**Subject: Powered treadmill gait trainer**

We supply rehabilitation clinics. Two therapists now move a stroke patient's legs by hand over a treadmill, and they tire before the patient does. We want a treadmill trainer with powered leg supports that move hips and knees through walking steps, while a hoist and harness carry part of the patient's weight. One therapist should run it.

Patients weigh up to 135 kg and are 1.5 to 1.85 m tall. In shoes, the hip joint is 820 to 1,000 mm above the floor; hip to knee is 370 to 450 mm; the pelvis is up to 450 mm wide. A limp leg weighs up to 20 kg. We need 40° forward and 20° back at the hip, 75° of bend at the knee, and walking speeds up to 3 km/h. The harness must relieve anything from 10 kg to the whole weight, and raise the patient from a wheelchair to standing. A patient may lean on a handhold with 400 N.

The wheelchair, up to 700 mm wide, comes in from behind. The treatment bay is 3.2 m wide and 4.2 m long, with a 3.2 m ceiling. The machine may weigh 700 kg and runs from a 230 V, 16 A socket, eight hours a day. If the patient collapses or the power fails, he must stay held, and one therapist must be able to lower him by hand. IEC 60601-1 applies.

We would build 40 a year ourselves. We are a small machine builder with a welding and machining shop. Our mill travels 800 mm, and we can't pay more than €3,000 for any single mould or die. Clinics will pay about €90,000, so parts and labour should stay under €35,000.

## Design

**1. What loads the machine**

- Weight: 135 kg × 9.81 ≈ 1,325 N, on the deck or on the rope.
- Hip: a 20 kg leg has its centre 0.40 m below the joint. I allow 10 kg at 0.28 m for thigh support and knee drive, and 3 kg at 0.6 m for the shank. At 40° that is 12.6 kg m × 9.81 × sin 40° = 80 N m.
- Knee: 8.5 kg at 0.27 m plus the shank support, held level, is about 28 N m. Stiff muscles come on top, so both joints need a large peak.
- Arm: 35 kg of machine, a 20 kg leg and 400 N on the handhold make 940 N.

**2. Letting a wheelchair in from behind**

One gate across the rear could carry both legs. It would hang about 70 kg on one column and sweep the ramp where the chair waits. I give each leg its own arm on a side column, swinging out by 90°. The passage is then 804 mm wide.

Swung out, a grip reaches 1.42 m from the centre line, or 2.84 m for both sides. Columns further back would need longer arms and use up the bay's width.

The bay's length sets the ramp. At 1:12 it would be 2.1 m long and the machine 4.8 m. At 9.6° the machine is 3.73 m long.

**3. Columns that a small mill can make true**

The lift rails need straight seats, but the 2.6 m base doesn't fit the mill. So each column has a separate spine of 88.9 mm square tube with a 6.35 mm wall. It is welded first, then milled over 710 mm in one set-up, and bolted to the base. Thin sheet panels close the column. A column of 6 mm plate would weigh about 20 kg more.

A Tr20x4 screw lifts each arm over 350 mm and puts the hip 701 to 1,051 mm above the belt. It holds without a brake, because its slope of 0.07 is below the friction. Its 3 kN rating asks 3,000 × 0.004 / (2π × 0.3) = 6.4 N m of a 7 N m gearmotor. The nut floats by 6 mm: if a leg lands on something, the nut sinks and a switch stops the lift.

The carriage neck passes a 42 mm slot, and rubber lips reach into its waist, which is 19 mm wide and 100 mm high. The worst case is a swung-out arm with someone leaning on the grip: 343 N × 0.615 m + 400 N × 0.918 m = 578 N m of twist, or about 55 MPa of shear. 6061-T6 carries that: it yields in shear at about 160 MPa.

**4. Four joints, one actuator**

A gearmotor on each joint axis would need about 68:1 and 200 N m without play. At four a machine, such reducers would strain the price aim. Instead, a 400 W servo lies beside a 16 mm ball screw and drives it through a 1:1 toothed belt. The screw pushes a crank.

| | Hip | Knee |
|---|---|---|
| Crank, shortest working arm | 70, 49.6 mm | 60, 42.2 mm |
| Screw lead | 4 mm | 5 mm |
| Rated: 1.27 N m × 2π / lead × 0.87 × arm | 86 N m | 58 N m |
| Peak | 200 N m | 175 N m |
| Range | −45 to 25° | 0 to 85° |

A sliding screw at 0.3 efficiency would give only 30 N m at the hip. The peak push is 175 / 0.0422 = 4.15 kN, within the 5 kN load cell. The housing swings on two hardened trunnions, so the screw takes little side load.

Two 12.7 mm aluminium plates carry each joint's 6004 bearings. The shaft is stainless 304, which leaves the angle sensor's magnet its field. A pin with polyurethane pads in curved slots is the hard stop. The folded drive also keeps the housings slim: 512 mm stays free between the hips.

**5. Legs of different lengths**

The thigh slides on a 22 mm rod from 350 to 480 mm, and the calf cuff over 120 mm. If the calf takes the hip's whole peak, the rod sees about 160 N m at the end of its keyway, or 200 MPa. Mild steel would be near yield, so the rods are 42CrMo4.

The cuffs sit inboard of the rods, so they also twist them. With the thigh cuff at the top of its travel on a 370 mm thigh, 200 N m / 0.118 m = 1.7 kN acts 0.206 m from the rod: 0.35 kN m. In a plain 22 mm rod that is 167 MPa of shear, or 290 MPa of equivalent stress; quenched and tempered, 42CrMo4 yields at 750. A clamping knob alone would slip, so an 8 x 7 x 50 key takes the twist. The same force rolls the cuff's rail with 0.22 kN m. That calls for a wide rail, rated at 230 N m.

**6. Carrying and catching the patient**

A bridge over both columns would add a second mast. One mast on the right column, with a boom, is enough. With the patient hanging and the arm loaded, the spine sees about 65 MPa at its sheave slot. A fall that pulls 2,300 N makes it at most 65 × 2,300 / 1,375 = 109 MPa, and S235 yields at 235.

The winch needs (1,325 + 50) N × 0.041 m = 56 N m and has 70. It moves the hanger 300 mm below standing and 200 above. At the top, the hanger's eye stops about 32 mm under the boom. Adjustable risers fit the patient's height, so the drum's stroke isn't spent on it and the boom can stay low.

The rope passes under a sprung sheave. Two 21 N/mm springs give 105 to 1,470 N over 130 mm of rope. A hydraulic lock frees them only during walking and shuts without current. It yields above 4 kN, so with the two springs at 600 N together it gives way at (4,000 + 600) / 2 = 2,300 N in a 25 kN rope. The motor brake holds 2 N m × 80 = 160 N m. A T-handle releases it, and a centrifugal brake limits the descent.

**7. A belt that runs true under a limp foot**

At 20° back, a 1 m leg lands 0.34 m behind the hip; the deck has 0.56 m there. Friction needs about 1,325 × 0.4 × 0.038 = 20 N m at the roller, and the drive gives 28 at 3.5 km/h. The pulley has its own two bearings, so the ribbed belt's 2,200 N stays off the gearbox. Crowned rollers centre the belt. Two rods adjust it from behind while it runs.

**8. Power, stops and cables**

Medical supplies in the base give 48 V and 24 V, and only these leave it. With the lifts at rest, the legs, winch and belt at their ratings take 3,300 W / 230 V = 14.3 A. Five stop switches (columns, grips, hand control) cut the 48 V through two contactors.

Each leg's trunk cable runs through the sill, up the column and round the swivel. A 25-link chain takes the knee's cables past the hip.

Motors, ball screws, rails, bearings, supplies, the running belt and buckles are bought.

**Making, at 40 a year**

- Base, mast, boom and hanger: sawn tube and laser-cut plate, welded and coated. Jigs place the holes in the tubes.
- Panels, tray and ramp: laser-cut and bent. Rivet nuts give the thin panels their threads.
- Plates, levers, blocks and housings: milled 6061, mostly in two set-ups, so features face two sides; jigs drill the cross holes. The thigh socket is 7075.
- Shafts, spindles, drum, push tubes and sheaves: turned. Trunnions are also hardened and ground.
- Rollers: steel tube, crowned on the grinder. Leg rods: ground and chromed.
- Hip and knee covers: eight different ABS shells, vacuum formed and routed. An injection mould for any one of them would break the €3,000 limit. The forming tools must still be quoted against it. Forming asks for 3° of draft and rounded edges.
- Knee cover rims: printed in resin, 160 a year.
- Handrails: bent stainless tube. Cuff shells: rolled aluminium. Deck: sawn plywood with laminate.
- Harness, pads and straps: cut; the harness is sewn.

**Assembly and service**

1. Weld and coat the base; fit its feet.
2. Fit cushions, deck, rollers and belt, then tray, belt drive, strips, hood and ramp.
3. Build each spine with rails, carriage and screw; the right one also gets winch and springs. Bolt them down and close the columns.
4. Mount the swivels.
5. Build the actuators with their levers on the bench, and close them between the plates.
6. Hang and shim the hips, then add knees, shanks and cuffs.
7. Add mast, boom and hanger; lay the cables with the hood, side panels and leg covers off, zero the joints and proof-load the hoist.

The columns' side and back panels and the leg covers unscrew for service.

**Check against the brief**

- Hip height, thigh length and joint angles: met (701 to 1,051 mm; 350 to 480 mm; 45°, 25° and 85°). The shortest patient leaves 38 mm under the shank rod.
- 20 kg leg: not shown. Held still, it asks 80 of 86 N m, on assumed masses. The margin is thin: longer thighs and the leg's swing draw on the peak torque. The mean and peak torque of a stride have to be worked out before release, with real masses and the longest thigh.
- Pelvis 450 mm: met at the hips, missed at broad thighs. The thigh cuffs' spacing is fixed, with 392 mm across the thighs, so broad patients need a fitting trial. Before release, each leg must be able to hang (450 − 392) / 2 = 29 mm further out on its arm, for thighs as broad as the pelvis, since the cuff's bracket is only 25 mm deep; how this setting locks and clears the swivel has to be worked out.
- 3 km/h: met by the belt, 3.5; for the legs it hangs on the stride's torque.
- Relief from 10 kg to the whole weight: met by the springs' force. At 10 kg only about 2 mm of spring travel is left before the rope goes slack, and at 135 kg about 5 mm before the upper stop, so the winch must follow the gait; to be tested.
- Chair to standing: 300 mm of lift, or 450 with the risers let out by 150. A tall patient rises about 420, so his risers must be let out first; to be tested with patients.
- Handhold: met, 400 N × 0.385 m gives 86 MPa beside the front post, and 304 yields at about 210.
- Wheelchair 700 mm: met, 804. The steep ramp asks a 254 N push for a 135 kg patient in a 20 kg chair, so a second helper is needed, and the aim of one therapist is missed there. Before release, a strap winch with its own brake must be added at the front of the base, to draw the chair up the ramp and let it down again; its pull and its hold on the chair have to be worked out, and it adds cost.
- Bay and ceiling: met at 2.84 × 3.73 m and 2.84 m high.
- 700 kg: met, about 590 by a sum of the pieces, which leaves 110 for the brakes, the chair's winch and the legs' setting.
- 16 A socket: not shown. 14.3 A with the lifts at rest assumes a power factor of 1, and at 0.89 it reaches 16 A. The factor of the supplies and the belt drive has to be worked out.
- Held and lowered without power: provided for the patient's weight; to be tested. Missed for the legs: the hip and knee drives have no brakes, so the legs sink when the power fails. Before release, all four motors must get spring-applied brakes with a hand release, each holding the rated 1.27 N m, which covers the hip's 80 N m. The handrail's front post leaves about 60 mm ahead of the hip motor's socket, for a longer motor and its cable's bend; 35 mm further back, it would leave under 30. The room under all the covers, and how a therapist reaches the releases through them, have to be worked out.
- Eight-hour duty and IEC 60601-1: to be tested.
- Weak spot: in the twist case of section 5, the key presses the aluminium guide with about 200 MPa, and the cuff's rail is almost at its rating. Before release, a steel keyway insert and a stronger rail, or a lower hip peak with the cuff set high, must be worked out, and so must the rod's fatigue at its keyway and pin hole. To be tested.
- Cost: not costed. The shared actuator, formed covers and stock tube serve it; the four brakes, the chair's winch and the legs' sideways setting add to it. The model still lacks all three. Parts and labour must be priced against the €35,000 before release.

design.py (build123d, millimetres) builds the pieces and their assembly, and ends with product, the parts list, where each made piece names the folder of its shop programs. Part 1 of 6:

FILE: design.py
"""Treadmill gait trainer: two powered leg orthoses on swing arms, a treadmill and a body-weight hoist.

The patient walks toward -y and has +x on his left; the columns' front faces are y = 0.
"""
from collections import defaultdict, namedtuple
from functools import cache, wraps
from itertools import product as product_of
from math import acos, asin, atan2, cos, degrees, hypot, pi, radians, sin, sqrt, tan

from build123d import *


def polar(radius, angle, centre=(0, 0)):
    return centre[0] + radius * cos(radians(angle)), centre[1] + radius * sin(radians(angle))


def grid(xs, ys, zs):
    return list(product_of(*(v if hasattr(v, "__iter__") else [v] for v in (xs, ys, zs))))


def pair(half, middle=0):
    return middle - half, middle + half


Form = namedtuple("Form", "thick plane span start heading steps")  # a bent sheet: see folded()

# Shop standards
PITCH = {3: 0.5, 4: 0.7, 5: 0.8, 6: 1, 8: 1.25, 10: 1.5, 12: 1.75, 16: 2}
CLEAR = {3: 3.4, 4: 4.5, 5: 5.5, 6: 6.6, 8: 9, 10: 11}
CAP_HEAD = {3: (5.5, 2.5), 4: (7, 3), 5: (8.5, 4), 6: (10, 5), 8: (13, 6), 10: (16, 8)}  # ISO 4762: head, key
BUTTON_HEAD = {3: (5.7, 2), 4: (7.6, 2.5), 5: (9.5, 3), 6: (10.5, 4), 8: (14, 5)}  # ISO 7380: head, key
NUT = {5: (8, 4.7, 6.2), 6: (10, 5.2, 7), 8: (13, 6.8, 9.2)}  # nylon-insert nuts: flats, hexagon, height
RIVET_NUT = {3: (5, 9), 4: (6, 10), 5: (7, 12), 6: (9, 14)}  # hole, length
WASHER = {4: (9, 4.3, 0.8), 8: (16, 8.4, 1.6), 10: (20, 10.5, 2)}  # ISO 7089: outside, bore, thickness
CLIP = {6: (12, 5.26, 0.7), 12: (23, 10.4, 1.3)}  # DIN 6799 by groove: outside, mouth, thickness
DRILL_POINT, LEAD_IN, REAM_STOCK = 0.3, 0.5, 0.2
TIGHT, SNUG = 0.03, 0.01  # a bearing's or pin's interference in aluminium and in steel
PIN_PLAY = 0.02  # an f7 pin is so much under size, and a bush so much over
QUARTER, THREE_EIGHTHS, HALF, FIVE_EIGHTHS, THREE_QUARTERS, INCH = 6.35, 9.53, 12.7, 15.88, 19.05, 25.4  # plate
GAUGE_18, GAUGE_16, GAUGE_14, GAUGE_13, GAUGE_11, THREE_SIXTEENTHS = 1.21, 1.52, 1.9, 2.28, 3.04, 4.76  # sheet

# Rated loads
PATIENT_KG, PATIENT_N, HANDRAIL_N, LOWER_LEG_KG = 135, 1325, 400, 8.5

# Base
DECK_Z, BASE_HALF = 180, 567
BASE_FRONT = -2200
SILL = (120.65, 152.4, 4.76, 7)  # box tube: wide, high, wall, corner
SILL_X, SILL_IN, SILL_UNDER = BASE_HALF - SILL[0] / 2, BASE_HALF - SILL[0], DECK_Z - SILL[1]
FOOT_X, FOOT_YS, FOOT_PAD, ACCESS_D = 494, (-2100, -266, 340), 60, 25
CROSS, CROSS_Z, CROSS_YS = (50.8, 50.8, 3.18, 5), 61, (-2160, -1765, -1200, -500)
BEAM, BEAM_YS, MID_BEAM_Y = (50.8, 31.75, 3.18, 5), (-37, 32, 370), 200
LEDGE, LEDGE_YS = 50.8, (-1630, -178)
LOOM_Y, LOOM_Z, LOOM_D, RISER_Y = -1975, 135, 32, 30  # cable ways in the sills
GLAND_AT, GLAND_THREAD = (-BASE_HALF, 160, 110), (16, 1.5)  # for the hand control's lead

# Treadmill
STRIP_IN, STRIP_OUT, STRIP_UNDER = 325, SILL_IN - 0.5, DECK_Z - GAUGE_11
STRIP_FRONT, END_STRIP_YS = -1700, (-143, 4)
STRIP_SCREW_X, STRIP_SCREW_YS = 415, [-193 - 277 * k for k in range(6)]
END_SCREW_XS, RAMP_SCREW_XS = (-268, 0, 268), pair(372)
NOSING = 22.225  # the bar that bears the end strip over the rear roller
BATTEN_T, BATTEN_IN, DECK_T, DECK_YS, FACING_T = 6, 348, 25, (-1645, -176), 1
DECK_TOP = STRIP_UNDER - BATTEN_T
CUSHION_D, CUSHION_H = 25, 20
LEDGE_TOP = DECK_TOP - DECK_T - CUSHION_H
BELT_HALF, BELT_T = 340, 2
ROLLER_D, ROLLER_WALL, ROLLER_HALF, ROLLER_YS = 76.2, 3.18, 382, (-1690, -122)  # the belt is stretched by 0.3 %
CROWN_HALF, CROWN_END_D = 180, 75.4  # each roller tapers toward its ends, which centres the belt
ROLLER_Z = DECK_TOP + FACING_T - ROLLER_D / 2
HUB_D, HUB_L, HUB_SPIGOT, HUB_BORE, SPACER_D = 75, 36, 12, 52, 39
AXLE_BEARING, AXLE_D = (31.75, 57.15, 12.7), 31.7  # inch series R20: bore, outside, width
TENSION_X, TENSION_WALL, TAKE_UP_YS = SILL_IN - INCH / 2, 12, (-137, -104)  # the rear axle's travel takes up 2 % of the belt's length
TRACKING_Y, TRACKING_ROD_L, TRACKING_LUG_ZS = 390, 550, (-26, 10)  # the tracking rods' heads bear at the frame's open rear end
TRAY_HALF, TRAY_BACK, TRAY_Z, BULKHEAD_HALF = 444, -1742, CROSS_Z + CROSS[1] / 2, 335
TRAY_TOP, TRAY_FRONT, TRAY_SCREW_XS = TRAY_Z + GAUGE_13, BASE_FRONT + 2, (-395, 110, 395)
DRIVE_Y, DRIVE_FACE, DRIVE_PULLEY_D, DRIVE_TRACK = -1894, 285, 60, 20  # the track is measured along the hub
RIB_COUNT, RIB_PITCH, RIB_ANGLE, RIB_LAND, GROOVE_DEPTH, RIB_H, RIB_BACK = 8, 3.56, 40, 0.4, 3.25, 2.2, 2.4  # ISO 9982 profile PK
DRIVE_BOLTS = [polar(35, 45 + 90 * k) for k in range(4)]  # size 80 planetary gearbox: pilot 50, M6 on 70
DRIVE_FOOT_BOLTS, DRIVE_FOOT_XS, DRIVE_FOOT_HALF, DRIVE_TAKE_UP = grid((36, 142), pair(60), 0), (HALF, 157), 80, 5
DRIVE_SEAT, PULLEY_X = TRAY_TOP + THREE_EIGHTHS - ROLLER_Z, ROLLER_HALF + DRIVE_TRACK - DRIVE_FACE
PULLEY_BEARING, PULLEY_BORE, PULLEY_SHOULDER = (20, 42, 12), 25, 18.5  # two 6004 straddle the pulley, so the gearbox gives only torque
STAND_R, STAND_HALF, STAND_FOOT, STAND_BOLT_Y = 26, 45, 21, 37
STAND_BOLTS = grid(pair(PULLEY_SHOULDER + FIVE_EIGHTHS / 2, PULLEY_X), pair(STAND_BOLT_Y), 0)
COUPLING_D, COUPLING_XS, COUPLING_HUB = 54, (16, 80), 26
SHAFT_KEYS = {20: (6, 6, 3.5, 20), 25: (8, 7, 4, 28)}  # DIN 6885 A by shaft: width, height, keyway depth and length
PULLEY_KEYS = {PULLEY_BORE: 0, PULLEY_BEARING[0]: COUPLING_XS[1] - COUPLING_HUB / 2 - PULLEY_X}  # by seat: the key's place along the pulley's shaft
JACK_AT, JACK_LUG_W = (PULLEY_X, -DRIVE_FOOT_HALF - DRIVE_TAKE_UP - 1 - HALF, -24), INCH  # its screw draws the ribbed belt to 1100 N a strand
INLET_X, INLET_Z, INLET = -232, 136, (38, 62)  # IEC 60320 C20 module
UNITS = {"Isolation transformer": ((160, 160, 80), (-318, -2055)), "Drive supply": ((325, 107, 41), (-260, -1850)),
         "Logic supply": ((104, 62, 40), (-22, -1895)), "Computer": ((200, 150, 60), (-105, -2070)),
         "Belt servo drive": ((160, 130, 55), (115, -2075)), "Safety relay": ((45, 100, 75), (248, -2075)),
         "Contactor": ((45, 80, 78), (324, -2085), (400, -2085)), "Distribution block": ((100, 50, 60), (0, -1800))}  # size and places on the tray
EAR = 7  # from a unit's side to its screw
EARTH_STUD, SILL_EARTH, HOOD_EARTH = (-420, -2120), (-SILL_IN, -2090, 125), (-420, -2030, DECK_Z)
VENT, VENT_PITCH, VENT_COUNT, AIR_INLETS = (50, 6), 14, 15, ((-260, -1940), (125, -1972))  # air comes in through the tray's floor
FAN_AT, FAN, FAN_BOLTS, GRILLE = (-330, TRAY_FRONT, 136), (80, 25), grid(pair(35.75), 0, pair(35.75)), (60, 3)  # and the fan blows it out at the front
HOOD_HALF, HOOD_T, HOOD_DRIP, HOOD_SCREWS = 472, QUARTER, 10, grid(pair(461), (-2170, -1950, -1730), 0)
RAMP_HALF, RAMP_START, LANDING, RAMP_SLOPE, RAMP_RUN = 402, 5, 470, 9.6, 1055
RAMP = Form(GAUGE_11, Plane.YZ, pair(RAMP_HALF), (RAMP_START, 0), 0, (LANDING, (-RAMP_SLOPE, 4), RAMP_RUN))
GRIP_W, GRIP_T, GRIP_FIRST, GRIP_PITCH = 50, 1, 72, 186
RIB_XS, RIB_START, RIB_RUN = range(-380, 381, 190), 485, 950

# Columns and lifts
COLUMN_X, COLUMN_HALF, COLUMN_DEPTH, COLUMN_TOP = 486, 81, 400, 1455
PAD_TOP, CAP_UNDER, PANEL_IN = DECK_Z + HALF, COLUMN_TOP - HALF, COLUMN_HALF - GAUGE_16
PANEL_H, SIDE_LIP, PANEL_LIP = CAP_UNDER - PAD_TOP - 0.4, 16, 26
PANEL_MID = (PAD_TOP + CAP_UNDER) / 2
STAY_L, STAY_YS, STAY_Z = 40, (150, 325), (CAP_UNDER - PAD_TOP - FIVE_EIGHTHS) / 2
PANEL_SCREW_Y, PANEL_SCREW_ZS = 18, (-560, 0, 560)
SLOT_HALF, SLOT_ZS, SLOT_PLATE_HALF, SLOT_MARGIN = 21, (583, 1373), 50, 13
SLOT_SCREW_X, SLOT_SCREW_ZS = 44, [588 + 195 * k for k in range(5)]
STOP_BUTTON_Z, STOP_BUTTON_D, BUTTON_DEPTH = 1255, 22.3, 42  # IEC 60947-5-1 panel hole
POT_MAGNET_T = 6
PENDANT, PENDANT_AT, COIL = (26, 62, 170), (-BASE_HALF - POT_MAGNET_T, 175, 1150), (11, 22, 24)  # the hand control, and its lead's coil: radius, pitch, turns
SPINE, SPINE_FRONT = (88.9, 88.9, 6.35, 9.5), 190
SPINE_Y, SPINE_BACK, SPINE_FOOT = SPINE_FRONT + SPINE[1] / 2, SPINE_FRONT + SPINE[1], PAD_TOP + FIVE_EIGHTHS
FLANGE_YS, FLANGE_BOLTS = (130, 340), grid(pair(63), (165, 235, 305), 0)
RAIL_X, RAIL_ZS, RAIL_H, RAIL_PITCH = 24, (828, 1418), 30, 60  # size 20 profile rail
RAIL_SCREW_ZS = [RAIL_ZS[0] + 25 + RAIL_PITCH * k for k in range(10)]
RAIL_SEAT, SEAT_ZS, SHOULDER_XS = SPINE_FRONT + 1, (720, 1430), (10.5 - RAIL_X, RAIL_X - 10)  # milled seats; one shoulder lines up the first rail, and its end the shelf
RUNNER_Z, RUNNER_L, RUNNER_BOLTS = 80, 77, grid(pair(16), 0, pair(18))
LIFT_RANGE, SWIVEL_Z, SWIVEL_Y = (-200, 150), 1148, -125
LIFT_STOP_ZS = [SWIVEL_Z + end + way * (RUNNER_Z + RUNNER_L / 2 + CAP_HEAD[8][0] / 2) for end, way in zip(LIFT_RANGE, (-1, 1))]
SWITCH_YS, SWITCH_ZS = (206, 220), (845, 1395)
CARRIAGE_BOLTS = [(x + u, 0, z + w) for x in pair(RAIL_X) for z in pair(RUNNER_Z) for u, _, w in RUNNER_BOLTS]
CARRIAGE_HALF, CARRIAGE_H = 54, 226
CARRIAGE_FRONT = RAIL_SEAT - RAIL_H - HALF
NECK_HALF, NECK_H, NECK_FRONT, NECK_BOLTS = 19, 100, -6, grid(pair(10), 0, (-32, 0, 32))
WAIST_HALF, WAIST_YS, LIP_Y, LIP_T = 9.5, (30, 46), 34, 2  # the slot's lips reach into the neck's waist
LEAD_Y, LEAD_PITCH, NUT_PIN_Y, LIFT_NUT_FLANGE, NUT_FLOAT = 100, 4, 23, (62, 10), 6  # Tr20x4
NUT_SWITCH, NUT_SWITCH_Z, NUT_SWITCH_BOLTS = (10, 28, 16), 10 - NECK_H / 2, ((0, -11, 5), (0, 11, -5))
SHELF_Z, SHELF_T, SHELF_H, SHELF_BOLTS = 735, 17, 74, grid(pair(RAIL_X), 0, (30, 64))
LIFT_BOLTS = [polar(26, 45 + 90 * k) for k in range(4)]  # size 62 planetary gearbox: pilot 40, M5 on 52
MONITOR, MONITOR_X, MONITOR_Y, MONITOR_Z, VESA = (44, 510, 325), 102, 250, 28, 100  # from the column's top; VESA 100
MONITOR_ARM_BOLTS, MONITOR_LEAD = grid(46, pair(40, MONITOR_Y), 0), (55, 365)

# Swivels
BARREL_D, BARREL_CAP_H, FORK_R, FORK_T, FORK_GAP = 148, 58, 58, 22, 98
MOUNT_HALF, MOUNT_H, CORNER_BOLTS = 74, 156, grid(66, 0, pair(70))
MOUNT_BOLTS = [*grid(63, 0, (-57, 0, 57)), *grid(-63, 0, pair(57))]
FACE_FRONT = NECK_FRONT - THREE_QUARTERS
FLANGE_FRONT = FACE_FRONT - FIVE_EIGHTHS
KNUCKLE_HALF, KNUCKLE_BACK = FORK_GAP / 2 - 1, FLANGE_FRONT - SWIVEL_Y
KNUCKLE = ((-70, -56, 3), (18, -56, 3), (52, -24, 3), (52, KNUCKLE_BACK), (-70, KNUCKLE_BACK))
KNUCKLE_BOLTS = grid(pair(34), 0, pair(32))
TAPER, SPINDLE_THREAD = (35, 62, 18), (30, 1.5)  # taper roller bearing 32007
SWING, SWING_STOP_R, INDEX, INDEX_D, INDEX_LIFT, CAP_BOLT_Y = 90, 46, 34, 12, 12, 44
LOCK_D, LOCK_H, LEVER_Z, LEVER_L, LEVER_BALL_D = 32, 103, 74, 82, 25
LOCK_THREAD, LOCK_TURN, LEVER_D = (20, 1.5), 120, 8  # the lever climbs its slanted slot as it turns
FORK_TOP = FORK_GAP / 2 + FORK_T

# Legs: y and z are measured from the joint's axis
LEG_X, HIP_Y, HIP_Z = 332, -740, 1075
THIGH, THIGH_RANGE, CALF, CALF_TRAVEL = 385, (350, 480), 378, 120
HIP_POSE, KNEE_POSE = {1: 2, -1: 2}, {1: 56, -1: 1}  # positive swings the link backward
HIP_RANGE, KNEE_RANGE = (-45, 25), (0, 85)
PLATE_IN, LEVER_HALF, CLEVIS_HALF, CRANK_END = 33, 25, 13, 12
PLATE_OUT = PLATE_IN + HALF
JOINT_BEARING, SEAT_DEPTH, SEAT_LIP_D = (20, 42, 12), 10.5, 36  # 6004
BEARING_IN = PLATE_IN + SEAT_DEPTH - JOINT_BEARING[2]
STOP_R, STOP_PIN_D, STOP_PAD_D, STOP_PLAY, SENSOR_R = 36, 10, 16, 0.5, 27
Linkage = namedtuple("Linkage", "crank trunnion lead stop_angle sensor_angle range rating")  # rated where the crank's arm is shortest; the drive limits the peak
HIP = Linkage(polar(70, 80), (255, 5), 4, 80, 0, HIP_RANGE, {"rated": 86, "peak": 200, "speed": 150})
KNEE = Linkage(polar(60, 145), (-85, 232), 5, -90, 45, KNEE_RANGE, {"rated": 58, "peak": 175, "speed": 300})
HIP_PLATE = ((-34, -34, 34), (34, -34, 30), (56, 4, 20), (120, 2, 30), (190, -51, 30), (380, -51, 60), (526, 4, 10),
             (526, 124, 8), (104, 121, 150), (26, 109, 100), (-36, 58, 60))
HIP_WINDOW = ((70, 34, 14), (236, 34, 14), (236, 86, 14), (70, 86, 14))
KNEE_PLATE = ((-38, -54, 24), (56, -54, 54), (68, 40, 60), (68, 205, 8), (-32, 205, 14), (-62, 250, 30), (-114, 297, 13),
              (-137, 281, 13), (-106, 205, 30), (-38, 90, 60))
HIP_STANDOFFS = {(0, 72): (15, 15), (86, 17): (15, 15), (200, 15): (35, 25), (255, 98): (35, 25), (484, 10): (15, 25)}  # lengths: outer, inner
KNEE_STANDOFFS = {(-48, 175): (25, 35), (34, 46): (25, 15), (-27, -31): (25, 25), (-119, 280): (15, 15)}
SHIM_T = 0.91  # picked from 0.3 to 1.9 to fill the fork once its bearings are set
ROOT_YS, ROOT_ZS = (470, SWIVEL_Y - HIP_Y + FORK_R), (SWIVEL_Z - HIP_Z - FORK_GAP / 2, SWIVEL_Z - HIP_Z + FORK_GAP / 2 - SHIM_T)
ROOT_BOLTS, ROOT_DOWELS = grid(0, (484, 512), (40, 106)), grid(0, (484, 512), 73)
FORK_BOLT_YS, FORK_DOWEL_D, FORK_DOWEL_DEPTH = pair(38), 10, 18
FORK_BOLTS = list(product_of(pair(18), FORK_BOLT_YS))
TIE, TIE_PIN_Y, BRACKET_BOLT_X = (40, 20), 10, 9  # the blocks that tie two plates together
POSTS, CARRIER_TIE, KNEE_TIE = ((82, 108), (415, 108)), (230, -40), (-4, 90)
SERVO_DRIVE, SERVO_DRIVE_AT = (24, 106, 76), (395, 35)
BOARD, BOARD_HOLES, BOARD_STANDOFF = (100, 64, 1.6), list(product_of(pair(45), pair(27))), 6
BOARD_PLUG_X, BOARD_PLUG_PITCH = 45, 15
HIP_BLOCK_HALF, HIP_BLOCK_LOW, HIP_CLEVIS_FLOOR = 20, -38, 43
HIP_BLOCK_BOLTS = ((-10, -18), (10, -18), (0, -29))
SOCKET_LUG, LUG_BOLTS, SOCKET_DOWELS = (34, 30), grid((-16, 0, 16), 0, 20), grid(pair(17), 0, -31)  # the lug's back and top
ROD_D, ROD_PLAY, ROD_Y, THIGH_ROD_L, SOCKET_H, SOCKET_BACK = 22, 0.04, 48, 335, 45, 66
KEY, KEY_PLAY, KEY_PIN_D, KEY_PIN_Z, KEYWAY_FLOOR, KEYWAY_TOP = (8, 7, 50), 0.03, 5, -9, 7, 14.3  # DIN 6885 key for a 22 shaft
KNOB_STEM, SHAFT_FLAT, THIGH_PIN_D, SHANK_PIN_D = 35, 9, 8, 6
GUIDE_YS, GUIDE_ZS, GUIDE_KNOB_Z = (26, 71), (133, 203), 175
THIGH_SENSOR_T, THIGH_SENSOR_ZS, THIGH_SENSOR_BOLTS = 9, (28, 200), grid(0, 0, (150, 190))
THIGH_MAGNET, MAGNET_FLAT, MAGNET_RECESS = (0, -6.5, -310), 20, 0.5  # the magnet stands free on a flat, so the steel backs one pole and shorts neither
GUIDE_BOLTS, GUIDE_DOWELS = grid(0, (36, 58), (143, 193)), grid(0, (36, 58), 168)
SHANK_HALF, SHANK_END, SHANK_BOLT_X, SHANK_X, SHANK_FRONT = 14, -144, 13, -36, -92
SHANK_ROD_L, SHANK_MID = 268, SHANK_END - INCH / 2
CALF_BLOCK, CALF_PIN_D, CALF_PIN_Y, CALF_PIN_Z, CALF_PIN_XS = (20, (-40, 20), 33), 12.7, -25, 20, (-118, 28)
CUFF_SPACERS, CUFF_SPACER_D, CUFF_SPACER_L = ((4, 185), (4, 106), (48, 112)), 16, 20
CUFF_PLATE = ((0, 50, 3), (40, 50, 3), (58, 100, 8), (58, 122, 8), (40, 200, 20), (40, 298, 3), (0, 298, 3), (0, 228, 4), (-6, 222, 4), (-6, 96, 4), (0, 90, 4))
CUFF_PLATE_T, CUFF_SCREW_SINK = THREE_EIGHTHS, 3.5
CUFF_RAIL_X, CUFF_RAIL_Y, CUFF_RAIL_ZS, CUFF_RAIL_H = PLATE_OUT + CUFF_SPACER_L + CUFF_PLATE_T, 20, (66, 282), 21  # wide profile rail, size 21
CUFF_RAIL, CUFF_RAIL_PITCH, CUFF_RAIL_SINK = (37, 11), 50, 5.3
CUFF_RAIL_SCREWS = [(0, y, CUFF_RAIL_ZS[0] + 8 + CUFF_RAIL_PITCH * k) for k in range(5) for y in pair(11)]  # two rows take the cuff's roll
CUFF_RUNNER_W, CUFF_RUNNER_L, CUFF_RUNNER_BOLTS, RAIL_STOP = 54, 59, grid(0, pair(15.5), pair(9.5)), (18, 26, 14)
CUFF_BRACKET_T, CUFF_BRACKET_H, CUFF_BOLT_Z, CUFF_OFFSET = 25, 76, 31, 25
THIGH_CUFF_R, CALF_CUFF_R, CUFF_FLAT, CUFF_WING, PAD_T, WEBBING_T = 85, 66, 26, 65, 8, 2
CUFF_SHELL_H, CUFF_PAD_H, CUFF_STRAP_H, WEBBING_W = 80, 86, 50, 25
CUFF_T, STRAP_PLAY = THREE_SIXTEENTHS, 0.4  # shells and pads for other girths go on the same two screws
BUCKLE_BAR_X, BUCKLE_BAR_R, BUCKLE_RUN = 28, 2, 3  # the webbing runs straight for a little, and then round a bar
STRAP_ENDS = (160, 60), (187, 26)  # turn and length of the free tail and of the sewn end
LIFTER_XS, LIFTER_ZS, LIFTER_BEND, LIFTER_EYE = (60, -47), (-170, -124), 32, (160, -60)  # the eye: along the arm, and z
LIFTER_CORNER, LIFTER_PIN_X, LIFTER_PIN_DEPTH = 8, 17, 17  # the pin in the bar's slot keeps it from turning about its knob
RING_DROP, RING_WIRE, FOOT_LOOP_R, FOOT_LOOP_DROP, FOOT_LOOP_SPREAD, FOOT_LOOP_LEAN, HEEL_L = 56, 4, 36, 35, 7, 9, 160
YOKE_L, YOKE_KEEPER_Z, FOOT_TAIL = 78, -24, (12, (190, 9), 14)  # drawn for the longest shank; pulling both tails lifts the foot by up to 180
ADJUSTER_PITCH, TURN_BACK, TURN_BACK_RUN, SEWN_L = 16, 30, 6, 36  # a ladder lock's bars; the webbing turns past the half round, and its lip pinches the tail
HANDRAIL_D, HANDRAIL_WALL, HANDRAIL_Z, HANDRAIL_BACK, POST_D = 31.75, 3, 190, 465, 22.225
HANDRAIL_RUN, HANDRAIL_BEND, HANDRAIL_R, HANDRAIL_RISE, HANDRAIL_GRIP = 630, 60, 70, 15, 155
GRIP_SWITCH_L, BOOT_Y, BOOT_D, BOOT_STEM_D = 34, 240, 18, 10  # the lead of the grip's stop switch leaves the rail through a boot
CARRIER_X, CARRIER_W, CARRIER_T, CARRIER_PITCH, CARRIER_END_L, CARRIER_BOLTS = 89, 24, 20, 20, 40, (7, 19)
CARRIER_DOWN, CARRIER_BOW, CARRIER_UP, CARRIER_TURN, CARRIER_LIMIT = 12, 5, 8, 28, 41  # links in each run; a link's turn in the bow, and at most
HIP_CARRIER_END, GROMMET_Z, GROMMET_XS = (CARRIER_TIE[0] - TIE[0] / 2, -100), 116, (16, -16, 0)
THIGH_CARRIER_Z, CARRIER_STANDOFF = 150, 15
HIP_CABLE_HOLE, KNEE_CABLE_HOLE = (318, -4), (40, 80)

# Actuator: z along the screw from the trunnion, the motor toward +y
HOUSING_HALF, HOUSING_T, MOTOR_Y, MOTOR_SEAT, SERVO_L = 31.75, 14, 60, -6, 100
MOTOR_BOLTS = [polar(35, 45 + 90 * k, (0, MOTOR_Y)) for k in range(4)]  # 60 mm servo flange: pilot 50, four holes on 70
THRUST, NIP, LOCKNUT_BORE = (12, 32, 20), 0.4, 27.5  # two 7201 back to back; they stand proud, so that the retainer clamps them
RETAINER_BOLTS = list(product_of(pair(24), pair(16)))
SCREW_D, SCREW_END, NUT_L, NUT_FLANGE = 16, 146, 38, 10
NUT_BOLTS = [polar(19, a) for a in (45, 135, 225, 315)]  # DIN 69051 form B: flange 48, circle 38
PUSH_TUBE_L, LOAD_CELL_L, ROD_END_L, CRANK_PIN_D, TRUNNION_D, TRUNNION_DEPTH = 96, 20, 22, 8, 16, 13
TRUNNION_CHAMFER, TRUNNION_PLAY = 0.8, 0.06  # the journals are ground so much under the bushes' bore
KEYS = {10: (3, 5.7, 4), 14: (5, 9, 5)}  # by shaft: its key's width and height over the axis, and its end screw
PULLEY_D, PULLEY_ZS, TOOTHED_BELT_W = 30.7, (-36, -16), 15  # HTD 5M, 20 teeth; the teeth are left undrawn
PULLEY_END, BELT_TAKE_UP, BUSH_D = PULLEY_ZS[0] - 3, 0.75, TRUNNION_D + 4
GUARD_R, GUARD_WALL, GUARD_FLANGE, GUARD_BOLTS = 19.5, 2, 3, grid(pair(26), 16, -HOUSING_T)

# Weight support
MAST_TOP, GUSSET, GUSSET_FOOT_ZS, GUSSET_BOLTS = 2700, (220, 112), (2548, 2698), grid((-20, 0, 20), 0, 2569)
BOOM, BOOM_TAIL, BOOM_NOSE, HANGER_Y = (76.2, 127, 4.76, 8), -62, 35, -735
BOOM_REACH, BOOM_ANGLE = hypot(COLUMN_X, HANGER_Y - SPINE_Y), degrees(atan2(HANGER_Y - SPINE_Y, COLUMN_X))
BOOM_Z = MAST_TOP + HALF + BOOM[1] / 2
ROPE_D, SHEAVE_R, SHEAVE_W, SHEAVE_PIN_D = 6, 44.5, 20, 16
SHEAVE_RIM, GROOVE_R, GROOVE_ANGLE, KEEPER_GAP = SHEAVE_R + ROPE_D, 3.25, 30, 2  # the groove is one and a half ropes deep
SHEAVE_Z = BOOM[1] / 2 - BOOM[2] - KEEPER_GAP - SHEAVE_RIM  # the boom's roof keeps the rope in the grooves
LOAD_PIN_HEAD, LOAD_PIN_FLAG, LEAD_HOLE_ZS = 30, 24, (1400, 2660)  # the load pin's lead runs down inside the mast
RELIEF_Y, RELIEF_Z, RELIEF_TRAVEL, RELIEF_ROD_X, RELIEF_ROD_D = 303, 480, 65, 48, 23.812  # the sheave's axis at rest
SLIDER_IN, SLIDER_HALF, SLIDER_YS, SLIDER_TOP, SLIDER_LOW = 12.5, RELIEF_ROD_X + 18, (-22, 20), 18, -65
SPRING_D, SPRING_WIRE, SPRING_FITTED, SPRING_FREE, SPRING_COILS = 40, 6, 195, 200, 16  # 21 N/mm each: 105 to 1470 N over 130 mm of rope
RELIEF_ENDS = SLIDER_LOW, SLIDER_TOP + SPRING_FITTED
DAMPER_D, DAMPER_L, DAMPER_ROD_D, DAMPER_STUD, DAMPER_FLANGE, DAMPER_BOLTS = 32, 140, 14, 12, 8, grid(pair(25), 0, 0)  # the relief lock
RELIEF_BUFFER_D, TRAVEL_SENSOR_X, TRAVEL_SENSOR_YS = 20, SPINE[0] / 2 + 8, (252, 277)
RELIEF_STOPS = grid(pair(23), SPINE_BACK, RELIEF_Z + SLIDER_TOP + RELIEF_TRAVEL + RELIEF_BUFFER_D / 2)
TRAVEL_SENSOR_BOLTS = grid(0, TRAVEL_SENSOR_YS[0] + 8, (RELIEF_Z - 20, RELIEF_Z + RELIEF_TRAVEL + 20))
WINCH_X, WINCH_Y, WINCH_Z, DRUM_D, DRUM_XS = -13, 338, 1150, 76, (17, 85)
DRUM_RIM, DRUM_RIM_D, DRUM_RECESS, DRUM_KEY = 3, 95, 10, (6, 12.5, 12.8)  # DIN 6885 key: width, and its height and its keyway's over the axis
ANCHOR, THIMBLE = (52, 0, DRUM_D / 2 - 2.5), (24, 7)  # where the rope's spliced eye is bolted to the drum
KEEPERS = grid(0, 0, pair(DRUM_RIM_D / 2 + 1 + HALF / 2))
WINCH_MOTOR_AT, RELEASE_Z, RELEASE_L, RELEASE_PULL = (-32, -18), 180, 52, 8  # the brake's hand release
RELEASE_AT = (WINCH_X + WINCH_MOTOR_AT[0], 0, WINCH_Z + RELEASE_Z)  # the left column has the reset button there
HATCH_AT, HATCH, HATCH_COVER, HATCH_SCREW_Z = (-33, 0, 1336), (56, 80), (62, 116), 49  # the release lies inside the column, behind a cover
WINCH_BOLTS = [polar(42, 45 + 90 * k) for k in range(4)]
HOIST_RANGE = (-200, 300)  # rope paid out from standing; the risers are set to the patient's height, so each patient has the whole stroke
CLEAR_DRUM = -270  # the drum's angle that hoists the empty harness clear of the cuffs
HANGER, HANGER_Z, HANGER_SLEEVE_WALL, EYE_BOLT_L = (38.1, 38.1, 3.18, 5), 2423, 2, 50
EYE_DROP, EYE_R, EYE_WIRE, HOOK_L, HOOK_R, HOOK_WIRE, LINE_EYE_R = 19, 14, 8, 92, 18, 9, 10
GATE_ZS = (-66, -22)
HOOK_TOP = HANGER_Z - HANGER[1] / 2 - EYE_DROP - EYE_R + (EYE_WIRE + HOOK_WIRE) / 2
HARNESS_ZS, HARNESS_T, HARNESS_R, HARNESS_FRONT, HARNESS_FLANK, HARNESS_FACET, HARNESS_TURN = (1147, 1272), 3, 93, 140, 32, 34, 40
RISER_ZS, RISER_SLANT, RISER_RUN, TAIL_X, TAIL_ZS = (1135, 1385), 5.3, 360, -48, (1000, 1200)
RISER_TAIL, RISER_SLIDE_Z, RISER_KEEPER_Z = (115, (170, 14), 50), 1345, 95  # each riser takes in 300 and lets out 150
LEG_LOOP_R, LEG_LOOP_Z, LEG_PAD_H, LEG_PAD_WRAP = 92, 930, 70, 160
HARNESS_RING, HARNESS_RING_Z = (44, 36, 2.5), 1205

# Covers. A step is (outline in y and z about the joint, height from the seam, edge radius, crown in degrees).
COVER_WALL, DRAFT = 3, 3
SEAM, SHELL_PLAY = 0.5, 0.05  # each half stands back from the seam; its screws clamp it, but are drawn off it by the formed wall's scatter
SIDE_X, BULGE_X, DRUM_X = (PLATE_OUT + standoff + COVER_WALL for standoff in (15, 25, 35))
HIP_BODY = (((-52, -48, 48), (52, -48, 48), (66, -8, 22), (112, -10, 40), (160, -58, 90), (330, -84, 400), (480, -68, 120),
             (540, -24, 24), (540, 142, 22), (170, 138, 900), (22, 124, 130), (-46, 66, 130)), SIDE_X, 9, 8)
HIP_TONGUE = (((-62, 12, 34), (480, 12, 38), (480, 146, 38), (168, 143, 900), (20, 130, 135), (-44, 77, 96)), 46, 30, 2)
HIP_DRUM = (((8, 108, 18), (60, 62, 60), (168, -46, 90), (280, -66, 70), (322, 30, 130), (300, 136, 40), (120, 132, 400)), DRUM_X, 7, 6)
HIP_CHEEK = (((2, 104, 18), (70, 50, 60), (170, -48, 90), (330, -76, 400), (524, -52, 60), (524, 139, 30), (120, 132, 400)), BULGE_X, 7, 6)
SECTOR_R = 138
KNEE_BAND = (((-101, -24, 13), (-34, -24, 14), (-30, 250, 90), (-76, 320, 100), (-158, 336, 70), (-208, 284, 130), (-219, 180, 280), (-174, 66, 420)), SIDE_X - 11, 6, 4)
KNEE_BODY = (((-92, -40, 16), (78, -40, 16), (78, 216, 16), (-28, 216, 6), (-42, 262, 90), (-78, 317, 100), (-152, 332, 60), (-190, 280, 130),
              (-199, 180, 280), (-156, 62, 420)), SIDE_X, 8, 2)
KNEE_SECTOR = ((-104, -98, 12), (-57, -SECTOR_R, SECTOR_R), (57, -SECTOR_R, SECTOR_R), (SECTOR_R, -57, SECTOR_R), (SECTOR_R, 6, 12), (-10, 6, 30), (-104, 24, 12))
KNEE_BOX = (((-96, 54, 22), (-10, 48, 18), (-20, 232, 18), (-130, 232, 22), (-124, 122, 90)), DRUM_X, 10, 1.5)
KNEE_DOME = (((-82, -82, 60), (70, -82, 70), (72, 150, 60), (-20, 222, 60), (-134, 226, 70), (-150, 110, 200)), BULGE_X, 26, 6)
HIP_BOSS = (tuple((153 + y, 41 + z, 36) for y, z in ((-36, -36), (36, -36), (36, 36), (-36, 36))), DRUM_X + 4, 6, 1.5)
KNEE_BOSS = (((-72, -72, 72), (72, -72, 72), (72, 40, 24), (-72, 40, 24)), BULGE_X, 5, 1.5)
HIP_OUTER, HIP_INNER = (HIP_BODY, HIP_TONGUE, HIP_DRUM, HIP_BOSS), (HIP_BODY, HIP_TONGUE, HIP_CHEEK)
KNEE_OUTER = (KNEE_BAND, KNEE_BODY, (KNEE_SECTOR, SIDE_X - 4, 5, 1.5), KNEE_DOME)
KNEE_INNER = (KNEE_BAND, KNEE_BODY, (KNEE_SECTOR, BULGE_X - 2, 5, 1.5), KNEE_BOSS, KNEE_BOX)
KNEE_RIVETS = ((DRUM_X, -81, 113), (SIDE_X - 11, -194, 158), (SIDE_X, -144, 100), (SIDE_X, -170, 250), *((BULGE_X - 2, y, z) for y, z in ((-84, 4), (-82, -92), (120, -12))))
OUTER_KNEE_RIVETS = ((SIDE_X, 40, 194), (SIDE_X, 58, 178))
# Notches routed into the seam: (y, z, half width)
HIP_NOTCHES = (((-64, 104), (-60, 2), 29), ((524, 552), (-16, 124), 35), ((198, 262), (-84, -54), 24), *((pair(13, y), (120, 156), 13) for y, _ in POSTS),
               (pair(10, BOOT_Y), (120, 156), 10))
KNEE_NOTCHES = (((-22, 150), (-150, 16), 27), (pair(13, ROD_Y), (204, 226), 13), ((66, 90), pair(8, GUIDE_KNOB_Z), 8), ((66, 90), pair(12, GROMMET_Z), 24),
                ((66, 90), pair(8, THIGH_CARRIER_Z), 15))
RIM_T, RIM_FRONT, GLUE_LINE = 4, -150, 0.2  # the raised panel on the knee cover's front, in x and z
RIM = ((0, 130), (42, 133, 12), (46, 220, 300), (45, 296, 4), (33, 296, 4), (21, 150, 6), (0, 149))

# Materials and finishes
STEEL, SHEET, SHAFT, STAINLESS = "mild steel S235", "steel DC01", "steel C45", "stainless steel 304"
ALU, ALU_SHEET, ACETAL = "aluminium 6061-T6", "aluminium 5052-H32", "acetal (POM)"
WHITE, GREY, BLUE, DARK = "#e4e0dc paint", "#b4b9bc paint", "#27357f paint", "#1c1c1e paint"
IVORY, BLACK, CLOTH, JACKET = "#e6ded0 plastic", "black plastic", "#161618 plastic", "#55713f plastic"


# ---------------------------------------------------------------- features

X, Y, Z = Vector(1, 0, 0), Vector(0, 1, 0), Vector(0, 0, 1)
ADD, CUT = Mode.ADD, Mode.SUBTRACT
BOTH = (1, -1)
PIECES, MAKERS, HOLES, PENDING = {}, {}, {}, []  # the parts list, and each piece's function and hole table


def listed(name, entry):
    """Enters a piece in the parts list; its holes and threads follow when it is built."""
    def wrap(make):
        PIECES[name] = entry

        @cache
        @wraps(make)
        def built():
            PENDING.clear()
            part = make()
            part.label, HOLES[name] = name, list(PENDING)
            taps = [thread(h["tap"], h["pitch"], h["at"], h["at"] + h["along"] * h["tap_depth"], False) for h in PENDING if "tap" in h]
            if taps:
                entry["threads"] = entry.get("threads", []) + taps
            return part
        built.piece, MAKERS[name] = name, built
        return built
    return wrap


def made(name, material, finish, **more):
    return listed(name, {"folder": name.lower().replace(" ", "_"), "material": material, "finish": finish, **more})


def bought(name, what, finish, grams=None, **more):
    return listed(name, {"bought": what, "finish": finish, **({"grams": grams} if grams else {}), **more})


def thread(d, pitch, start, end, male=True):
    return {"male": male, "d": d, "pitch": pitch, "from": list(start), "to": list(end)}


def block(xs, ys, zs, mode=ADD, radius=0, about=Axis.Z):
    """A box between pairs of coordinates; radius rounds its edges along one axis, or all of them."""
    box = Solid.make_box(*(max(v) - min(v) for v in (xs, ys, zs)), Plane((min(xs), min(ys), min(zs))))
    add(box.fillet(radius, box.edges().filter_by(about) if about else box.edges()) if radius else box, mode=mode)


def rod(d, start, end, at=(0, 0, 0), along=Z, mode=ADD):
    add(Solid.make_cylinder(d / 2, end - start, Plane(Vector(at) + along * start, z_dir=along)), mode=mode)


def ring(outer, inner, start, end, at=(0, 0, 0), along=Z):
    rod(outer, start, end, at, along)
    rod(inner, start, end, at, along, CUT)


def spun(profile, at=(0, 0, 0), along=Z):
    """The solid that a profile of (diameter, length) points sweeps about an axis."""
    face = Face(Wire.make_polygon([(d / 2, 0, z) for d, z in profile]))
    return Plane(at, z_dir=along) * Solid.revolve(face, 360, Axis.Z)


def turned(profile, at=(0, 0, 0), along=Z, mode=ADD):
    add(spun(profile, at, along), mode=mode)


def outline(corners, inset=0.0):
    """A closed sketch through corners (u, v) or (u, v, radius), anticlockwise, moved in by inset. Radii that don't fit are cut down."""
    spots, n = [Vector(c[0], c[1]) for c in corners], len(corners)
    legs = [spots[(i + 1) % n] - spots[i] for i in range(n)]
    ways = [leg.normalized() for leg in legs]
    turns = [atan2(ways[i - 1].cross(ways[i]).Z, ways[i - 1].dot(ways[i])) for i in range(n)]
    reach = [(c[2] if len(c) > 2 else 0) * tan(abs(t) / 2) for c, t in zip(corners, turns)]
    room = [min(1, legs[i].length / (reach[i] + reach[(i + 1) % n] + 1e-12)) for i in range(n)]
    ends, edges = [], []
    for i, turn in enumerate(turns):
        run = reach[i] * min(room[i - 1], room[i]) - inset * tan(turn / 2) if reach[i] else 0
        corner = spots[i] + Z.cross(ways[i - 1] + ways[i]).normalized() * (inset / cos(turn / 2))
        ends.append((corner - ways[i - 1] * run, corner + ways[i] * run))
    for i, (a, b) in enumerate(ends):
        if reach[i]:
            edges.append(Edge.make_tangent_arc(a, ways[i - 1], b))
        if (ends[(i + 1) % n][0] - b).length > 1e-6:
            edges.append(Edge.make_line(b, ends[(i + 1) % n][0]))
    return Wire(edges)


def prism(corners, start, end, plane=Plane.XY, mode=ADD):
    extrude(plane.offset(start) * Face(outline(corners)), end - start, dir=plane.z_dir, mode=mode)


def hexagon(flats, start, end, mode=ADD):
    prism([polar(flats / sqrt(3), 60 * k) for k in range(6)], start, end, mode=mode)


def slot(a, b, width, start, end, plane=Plane.XY):
    """A round-ended slot between the centres a and b."""
    a, b = Vector(a), Vector(b)
    way = (b - a).normalized() * (width / 2)
    side = Z.cross(way)
    wire = Wire([Edge.make_line(a - side, b - side), Edge.make_three_point_arc(b - side, b + way, b + side),
                 Edge.make_line(b + side, a + side), Edge.make_three_point_arc(a + side, a - way, a - side)])
    extrude(plane.offset(start) * Face(wire), end - start, dir=plane.z_dir, mode=CUT)


def box_tube(section, start, end, plane=Plane.XY):
    wide, high, wall, radius = section
    for inset, mode in ((0, ADD), (wall, CUT)):
        u, v, r = wide / 2 - inset, high / 2 - inset, radius - inset
        prism([(-u, -v, r), (u, -v, r), (u, v, r), (-u, v, r)], start, end, plane, mode)


def stations(form):
    """Place and heading of a bent sheet's underside before each step and after the last. A step is a length, or (angle, inner radius)."""
    out = [(Vector(form.start), form.heading)]
    for step in form.steps:
        at, heading = out[-1]
        if isinstance(step, tuple):
            angle, radius = step
            chord = 2 * (radius + form.thick * (angle > 0)) * sin(radians(abs(angle) / 2))
            out.append((at + Vector(polar(chord, heading + angle / 2)), heading + angle))
        else:
            out.append((at + Vector(polar(step, heading)), heading))
    return out


def folded(form):
    """Sheet bent about one direction: its section, extruded over form.span."""
    marks, sides = stations(form), []
    for lift in (0, form.thick):
        spots = [at + Vector(polar(lift, heading + 90)) for at, heading in marks]
        sides.append([Edge.make_tangent_arc(a, Vector(polar(1, mark[1])), b) if isinstance(step, tuple) else Edge.make_line(a, b)
                      for a, b, mark, step in zip(spots, spots[1:], marks, form.steps)])
    under, over = sides
    wire = Wire([*under, Edge.make_line(under[-1] @ 1, over[-1] @ 1), *over[::-1], Edge.make_line(over[0] @ 0, under[0] @ 0)])
    extrude(form.plane.offset(form.span[0]) * Face(wire), form.span[1] - form.span[0], dir=form.plane.z_dir)


def arc_slot(radius, first, last, width, start, end, plane=Plane.XY):
    """A curved, round-ended slot about the origin, between two angles."""
    sides = [[polar(radius + way * width / 2, a) for a in (first, (first + last) / 2, last)] for way in BOTH]
    ends = [(sides[0][k], polar(width / 2, a + turn, polar(radius, a)), sides[1][k]) for k, a, turn in ((0, first, -90), (2, last, 90))]
    wire = Wire([Edge.make_three_point_arc(*arc) for arc in (sides[0], ends[1], sides[1], ends[0])])
    extrude(plane.offset(start) * Face(wire), end - start, dir=plane.z_dir, mode=CUT)


def sink(profile, spots, along, **entry):
    PENDING.extend({"at": Vector(at), "along": along, **entry} for at in spots)
    add([spun([(0, 0), *profile], at, along) for at in spots], mode=CUT)

def drilled(spots, along, d, depth, blind=False, head=None):
    """Drilled holes; a blind one ends in the drill's point, and head is a counterbore's (diameter, depth)."""
    mouth = [(head[0], 0), head, (d, head[1])] if head else [(d, 0)]
    sink([*mouth, (d, depth), (0, depth + blind * d * DRILL_POINT)], spots, along, d=d, depth=depth, blind=blind, head=head)


def tapped(spots, along, size, depth, blind=True, pitch=None):
    """Tapped holes; a blind one is drilled three pitches deeper than its thread."""
    pitch = pitch or PITCH[size]
    core, floor = round(size - pitch + 0.01, 1), depth + blind * 3 * pitch
    foot = [(core, depth), (core, floor), (0, floor + core * DRILL_POINT)] if blind else [(0, depth)]
    sink([(size, 0), (size, depth), *foot], spots, along, d=core, depth=floor, blind=blind, tap=size, pitch=pitch, tap_depth=depth)


def reamed(spots, along, d, depth, blind=False, flat=False):
    """H7 holes with a lead-in; flat is for a blind one that has no room for a drill's point."""
    core = d - REAM_STOCK / (1 + blind)
    foot = [(core, depth), (core, depth + 1), (0, depth + 1 + core * DRILL_POINT * (not flat))] if blind else [(0, depth)]
    sink([(d + 2 * LEAD_IN, 0), (d, LEAD_IN), (d, depth), *foot], spots, along, d=core, depth=depth + blind, blind=blind, flat=flat, ream=d)


def spot_faced(spots, along, d, depth):
    sink([(d, 0), (d, depth), (0, depth)], spots, along, d=d, depth=depth, blind=True, flat=True)


def bored(spots, along, d, depth):
    """Flat-bottomed H7 seats with a lead-in."""
    sink([(d + 2 * LEAD_IN, 0), (d, LEAD_IN), (d, depth), (0, depth)], spots, along, d=d, depth=depth, bore=True)


def swelling(corners, height, edge, crown, wall=0, skirt=0):
    """One step of a formed shell: a crowned, drafted section with a rounded edge, swept round its outline. With wall: the room under it; skirt runs it on past the seam."""
    foot, brow = radians(DRAFT), radians(DRAFT + crown)
    arch = (height - edge * (1 - sin(brow))) / (sin(brow) - sin(foot))
    centre = Vector(arch * cos(foot), -arch * sin(foot))
    corner = centre + Vector(-cos(brow), sin(brow)) * (arch - edge)
    arcs = [[(hub + Vector(-cos(t), sin(t)) * (radius / w), w) for t, w in ((a, 1), ((a + b) / 2, cos((b - a) / 2)), (b, 1))]
            for hub, radius, a, b in ((centre, arch - wall, asin((arch * sin(foot) - skirt) / (arch - wall)), brow), (corner, edge - wall, brow, pi / 2))]
    faces = [Pos(0, 0, -skirt) * Face(outline(corners, arcs[0][0][0].X)), Pos(0, 0, height - wall) * Face(outline(corners, corner.X))]
    for path in outline(corners).edges():
        start, inward = path @ 0, Z.cross(path % 0)
        for arc in arcs:
            section = Edge.make_bezier(*(start + inward * p.X + Z * p.Y for p, _ in arc), weights=[w for _, w in arc])
            if path.geom_type == GeomType.LINE:
                faces.append(Face.extrude(section, path @ 1 - start))
            else:
                axis = Axis(path.arc_center, (start - path.arc_center).cross(path % 0))
                faces.append(Face.revolve(section, degrees(path.length / path.radius), axis))
    return Plane.YZ * Solid(Shell(faces))


@cache
def skin(steps, wall=0, skirt=0):
    first, *rest = (swelling(*step, wall, skirt) for step in steps)
    return first.fuse(*rest).solid()


# ---------------------------------------------------------------- standard parts

@cache
def screw(kind, size, length):
    """The gait shakes the whole machine, so each screw is bought with a locking patch, which spares the ABS covers."""
    @bought(f"{kind} screw M{size}x{length}, nylon patch", f"{dict(Cap='ISO4762', Button='ISO7380', Set='ISO4026')[kind]} M{size}x{length}",
            "blackened steel" if kind == "Button" and size == 6 else "stainless steel")
    def make_screw():
        tip = [(0, -length), (0.8 * size, -length), (size, 0.1 * size - length), (size, 0)]
        with BuildPart() as p:
            if kind == "Cap":
                (head, key), top = CAP_HEAD[size], size
                turned([*tip, (head, 0), (head, 0.9 * top), (0.9 * head, top), (0, top)])
            elif kind == "Button":
                (head, key), top = BUTTON_HEAD[size], 0.55 * size
                turned([*tip, (head, 0), (head, 0.2 * top), (0.8 * head, 0.7 * top), (0.5 * head, top), (0, top)])
            else:
                key, top = size / 2, 0
                turned([*tip, (0, 0)])
            hexagon(key, top - 0.4 * size, top, CUT)
        return p.part
    return make_screw


@cache
def dowel(d, length, pull=False):
    """A pin in a reamed H7 hole has no sure grip, so each is set with retaining compound. One that must come out again has a thread to pull it by."""
    what = f"hardened and ground dowel pin {d} f7 x {length}" + " with pulling thread" * pull  # the thread is left undrawn

    @bought(f"{'Pull dowel' if pull else 'Dowel'} {d}x{length}", what, "steel", material="bearing steel 100Cr6")
    def make_dowel():
        with BuildPart() as p:
            rod(d - PIN_PLAY, 0, length)
            chamfer(p.edges().filter_by(GeomType.CIRCLE), d / 10)
        return p.part
    return make_dowel


@cache
def press_pin(d, length):
    """A pin that carries a drive's force: its hole is reamed under size."""
    @bought(f"Press pin {d}x{length}", f"hardened and ground dowel pin ISO 8734 {d} m6 x {length}", "steel", material="bearing steel 100Cr6")
    def make_press_pin():
        with BuildPart() as p:
            rod(d, 0, length)
            chamfer(p.edges().filter_by(GeomType.CIRCLE), 0.8)
        return p.part
    return make_press_pin


@cache
def nut(size):
    @bought(f"Lock nut M{size}", f"ISO7040 M{size}", "stainless steel")
    def make_nut():
        flats, body, high = NUT[size]
        with BuildPart() as p:
            hexagon(flats, 0, body)
            turned([(0, body), (0.94 * flats, body), (0.8 * flats, high), (0, high)])
            rod(size, 0, high, mode=CUT)
        return p.part
    return make_nut


@cache
def rivet_nut(size):
    hole, length = RIVET_NUT[size]

    @bought(f"Rivet nut M{size}", f"knurled flush-head rivet nut M{size} for a {hole} hole", "zinc steel", material="steel")
    def make_rivet_nut():  # its small head and the bulge that setting raises behind the wall are left undrawn
        with BuildPart() as p:
            rod(hole, -length, 0)
            rod(size + 0.3, 1.25 * size - length, 0, mode=CUT)
            threaded([(0, 0, -length)], Z, size, 1.25 * size)
        return p.part
    return make_rivet_nut


@cache
def washer(size):
    @bought(f"Washer M{size}", f"ISO7089 M{size}", "stainless steel")
    def make_washer():
        outside, bore, thick = WASHER[size]
        with BuildPart() as p:
            ring(outside, bore, 0, thick)
        return p.part
    return make_washer


def clip(name, groove):
    @bought(name, f"DIN6799 {groove}", "blackened steel")
    def make_clip():
        outside, mouth, thick = CLIP[groove]
        with BuildPart() as p:
            ring(outside, groove, 0, thick)
            block((0, outside), pair(mouth / 2), (0, thick), CUT)
        return p.part
    return make_clip


def clip_end(d, groove, start):
    """The profile of a pin from its clip's groove to its tip."""
    end = start + CLIP[groove][2] + 0.05
    return [(d, start), (groove, start), (groove, end), (d, end), (d, start + d / 4), (d - d / 8, start + 5 * d / 16), (0, start + 5 * d / 16)]


@cache
def standoff(size, length):
    @bought(f"Standoff M{size}x{length}", f"hexagon standoff M{size} x {length}, male-female", "zinc steel",
            material="steel", threads=[thread(size, PITCH[size], (0, 0, 0), (0, 0, -2 * size))])
    def make_standoff():
        with BuildPart() as p:
            hexagon(2 * size - 1, 0, length)
            rod(size, -2 * size, 0)
            threaded([(0, 0, length)], -Z, size, min(length - 1, 9))
        return p.part
    return make_standoff


def threaded(spots, along, size, depth, pitch=None):
    """Threads that a bought part comes with."""
    sink([(size, 0), (size, depth), (0, depth)], spots, along, tap=size, pitch=pitch or PITCH[size], tap_depth=depth)


def sleeve(name, what, finish, grams, outer, inner, length, **more):
    @bought(name, what, finish, grams, **more)
    def make_sleeve():
        with BuildPart() as p:
            ring(outer, inner, 0, length)
            chamfer(p.edges().filter_by(GeomType.CIRCLE), 0.3)
        return p.part
    return make_sleeve


def bearing(name, what, sizes, race, grams, cup=None):  # drawn at nominal sizes; the bore is sold 0 to 0.01 under, and so grips its shaft
    bore, outside, width = sizes
    return (sleeve(f"{name} inner ring", what, "steel", round(0.4 * grams), race, bore, width),
            sleeve(f"{name} outer ring", what, "steel", round(0.6 * grams), outside, race + 0.1, cup or width))


def tube_plug(name, section, grams):
    @bought(name, f"ribbed tube plug {section[0]:g} x {section[1]:g}", "#e4e0dc plastic", grams, material="LDPE")
    def make_tube_plug():
        wide, high, wall, radius = section
        with BuildPart() as p:
            block(pair(wide / 2), pair(high / 2), (0, 3), radius=radius)
            block(pair(wide / 2 - wall), pair(high / 2 - wall), (-10, 0), radius=radius - wall)
            block(pair(wide / 2 - wall - 2), pair(high / 2 - wall - 2), (-10, 0), CUT)
        return p.part
    return make_tube_plug


def belt_path(radii, centres):
    """The line of a belt round two wheels; the second lies along x."""
    lean = degrees(asin((radii[0] - radii[1]) / centres))
    a = [polar(radii[0], t) for t in (90 - lean, 180, lean - 90)]
    b = [polar(radii[1], t, (centres, 0)) for t in (lean - 90, 0, 90 - lean)]
    return [Edge.make_three_point_arc(*a), Edge.make_line(a[2], b[0]), Edge.make_three_point_arc(*b), Edge.make_line(b[2], a[0])]


def endless(radii, centres, thick, start, end, plane):
    """A flat belt round two wheels."""
    for grow, mode in ((thick, ADD), (0, CUT)):
        extrude(plane.offset(start) * Face(Wire(belt_path([radius + grow for radius in radii], centres))), end - start, dir=plane.z_dir, mode=mode)


def ribs(depth, middle=0):
    """The V profile of a ribbed belt or its pulley, as (depth, place across the belt) points."""
    top = (RIB_PITCH - RIB_LAND) / 2
    floor = top - depth * tan(radians(RIB_ANGLE / 2))
    return [(low, middle + (k - (RIB_COUNT - 1) / 2) * RIB_PITCH + z) for k in range(RIB_COUNT) for low, z in ((0, -top), (depth, -floor), (depth, floor), (0, top))]


def on_x(x, spots):
    return [(x, *spot[-2:]) for spot in spots]


def on_y(y, spots):
    return [(spot[0], y, spot[-1]) for spot in spots]


def on_z(z, spots):
    return [(*spot[:2], z) for spot in spots]


joint_bearing = bearing("Joint bearing", "BEARING 6004", JOINT_BEARING, 27, 69)
thrust_bearing = bearing("Screw bearing", "angular contact ball bearing pair 7201 DB, sealed, 12 x 32 x 20", THRUST, 21, 74)
swivel_bearing = bearing("Swivel bearing", "taper roller bearing 32007, 35 x 62 x 18", TAPER, 48, 220, cup=14)
roller_bearing = bearing("Roller bearing", "deep groove ball bearing R20, sealed, clearance C3, 31.75 x 57.15 x 12.7", AXLE_BEARING, 40, 120)
pulley_bearing = bearing("Pulley bearing", "BEARING 6004", PULLEY_BEARING, 27, 69)
make_sill_plug, make_boom_plug, make_hanger_plug = tube_plug("Sill plug", SILL, 60), tube_plug("Boom plug", BOOM, 35), tube_plug("Hanger plug", HANGER, 5)


# ---------------------------------------------------------------- base and treadmill

def sill(side):
    top, offset = SILL[1] / 2, side * SILL_X
    with BuildPart() as p:
        box_tube(SILL, -COLUMN_DEPTH, -BASE_FRONT, Plane.XZ)
        drilled(grid(side * FOOT_X - offset, FOOT_YS, -top), Z, 18, SILL[2])
        drilled(grid(side * FOOT_X - offset, FOOT_YS[:2], top), -Z, ACCESS_D, SILL[2])
        drilled([(side * COLUMN_X - offset, RISER_Y, top)], -Z, LOOM_D, SILL[2])
        drilled([(-side * SILL[0] / 2, LOOM_Y, LOOM_Z - DECK_Z + top)], X * side, LOOM_D, SILL[2])
        if side < 0:
            tapped([(SILL[0] / 2, SILL_EARTH[1], SILL_EARTH[2] - DECK_Z + top)], -X, 5, SILL[2], blind=False)
            tapped([(-SILL[0] / 2, GLAND_AT[1], GLAND_AT[2] - DECK_Z + top)], X, GLAND_THREAD[0], SILL[2], blind=False, pitch=GLAND_THREAD[1])
        tapped([(x - offset, y, top) for x, y, _ in HOOD_SCREWS if x * side > 0], -Z, 5, SILL[2], blind=False)
    return p.part


@made("Left sill", STEEL, WHITE)
def make_left_sill():
    return sill(1)


@made("Right sill", STEEL, WHITE)
def make_right_sill():
    return sill(-1)


@made("Cross member", STEEL, WHITE)
def make_cross_member():
    with BuildPart() as p:
        box_tube(CROSS, -SILL_IN, SILL_IN, Plane.YZ)
        drilled(grid(TRAY_SCREW_XS, 0, CROSS[1] / 2), -Z, RIVET_NUT[5][0], CROSS[2])
    return p.part


@made("Top beam", STEEL, WHITE)
def make_top_beam():
    with BuildPart() as p:
        box_tube(BEAM, -SILL_IN, SILL_IN, Plane.YZ)
        drilled(grid((*END_SCREW_XS, *RAMP_SCREW_XS), 0, BEAM[1] / 2), -Z, RIVET_NUT[6][0], BEAM[2])
    return p.part


@made("Beam nosing", STEEL, WHITE)
def make_beam_nosing():
    with BuildPart() as p:
        block(pair(ROLLER_HALF), (-NOSING, 0), (-QUARTER, 0))
    return p.part


@made("Deck ledge", STEEL, WHITE)
def make_deck_ledge():
    with BuildPart() as p:
        block((-LEDGE, 0), LEDGE_YS, pair(THREE_EIGHTHS / 2))
        tapped(grid(STRIP_SCREW_X - SILL_IN, STRIP_SCREW_YS, THREE_EIGHTHS / 2), -Z, 6, THREE_EIGHTHS, blind=False)
    return p.part


@made("Leveller pad", STEEL, WHITE)
def make_leveller_pad():
    with BuildPart() as p:
        block(pair(FOOT_PAD / 2), pair(FOOT_PAD / 2), (0, FIVE_EIGHTHS), radius=6)
        tapped([(0, 0, FIVE_EIGHTHS)], -Z, 16, FIVE_EIGHTHS, blind=False)
    return p.part


@bought("Leveller", "levelling mount M16 x 50, base 70, 10 kN", "zinc steel", 260, threads=[thread(16, 2, (0, 0, 10), (0, 0, 60))])
def make_leveller():
    with BuildPart() as p:
        turned([(0, 0), (70, 0), (70, 4), (30, 10), (16, 10), (16, 60), (0, 60)])
        hexagon(8, 52, 60, CUT)
    return p.part


@bought("Access plug", "rubber blanking plug for a 25 hole", "black rubber", 3, material="rubber")
def make_access_plug():
    with BuildPart() as p:
        turned([(0, -6), (ACCESS_D + 0.8, -6), (ACCESS_D + 0.8, 0), (31, 0), (29, 1.2), (20, 1.2), (19, -3), (0, -3)])
    return p.part


def bushing(name, hole, bore, grams):
    @bought(name, f"barbed nylon bushing for a {hole} hole, bore {bore}", BLACK, grams, material="PA6")
    def make_bushing():
        barbs = [spot for z in (-6, -4, -2) for spot in ((hole - 0.8, z), (hole, z + 1), (hole, z + 2))]  # as squeezed in the hole
        with BuildPart() as p:
            turned([(bore, -6), *barbs, (hole + 5, 0), (hole + 4, 2), (bore + 2, 2), (bore, 1)])
        return p.part
    return make_bushing
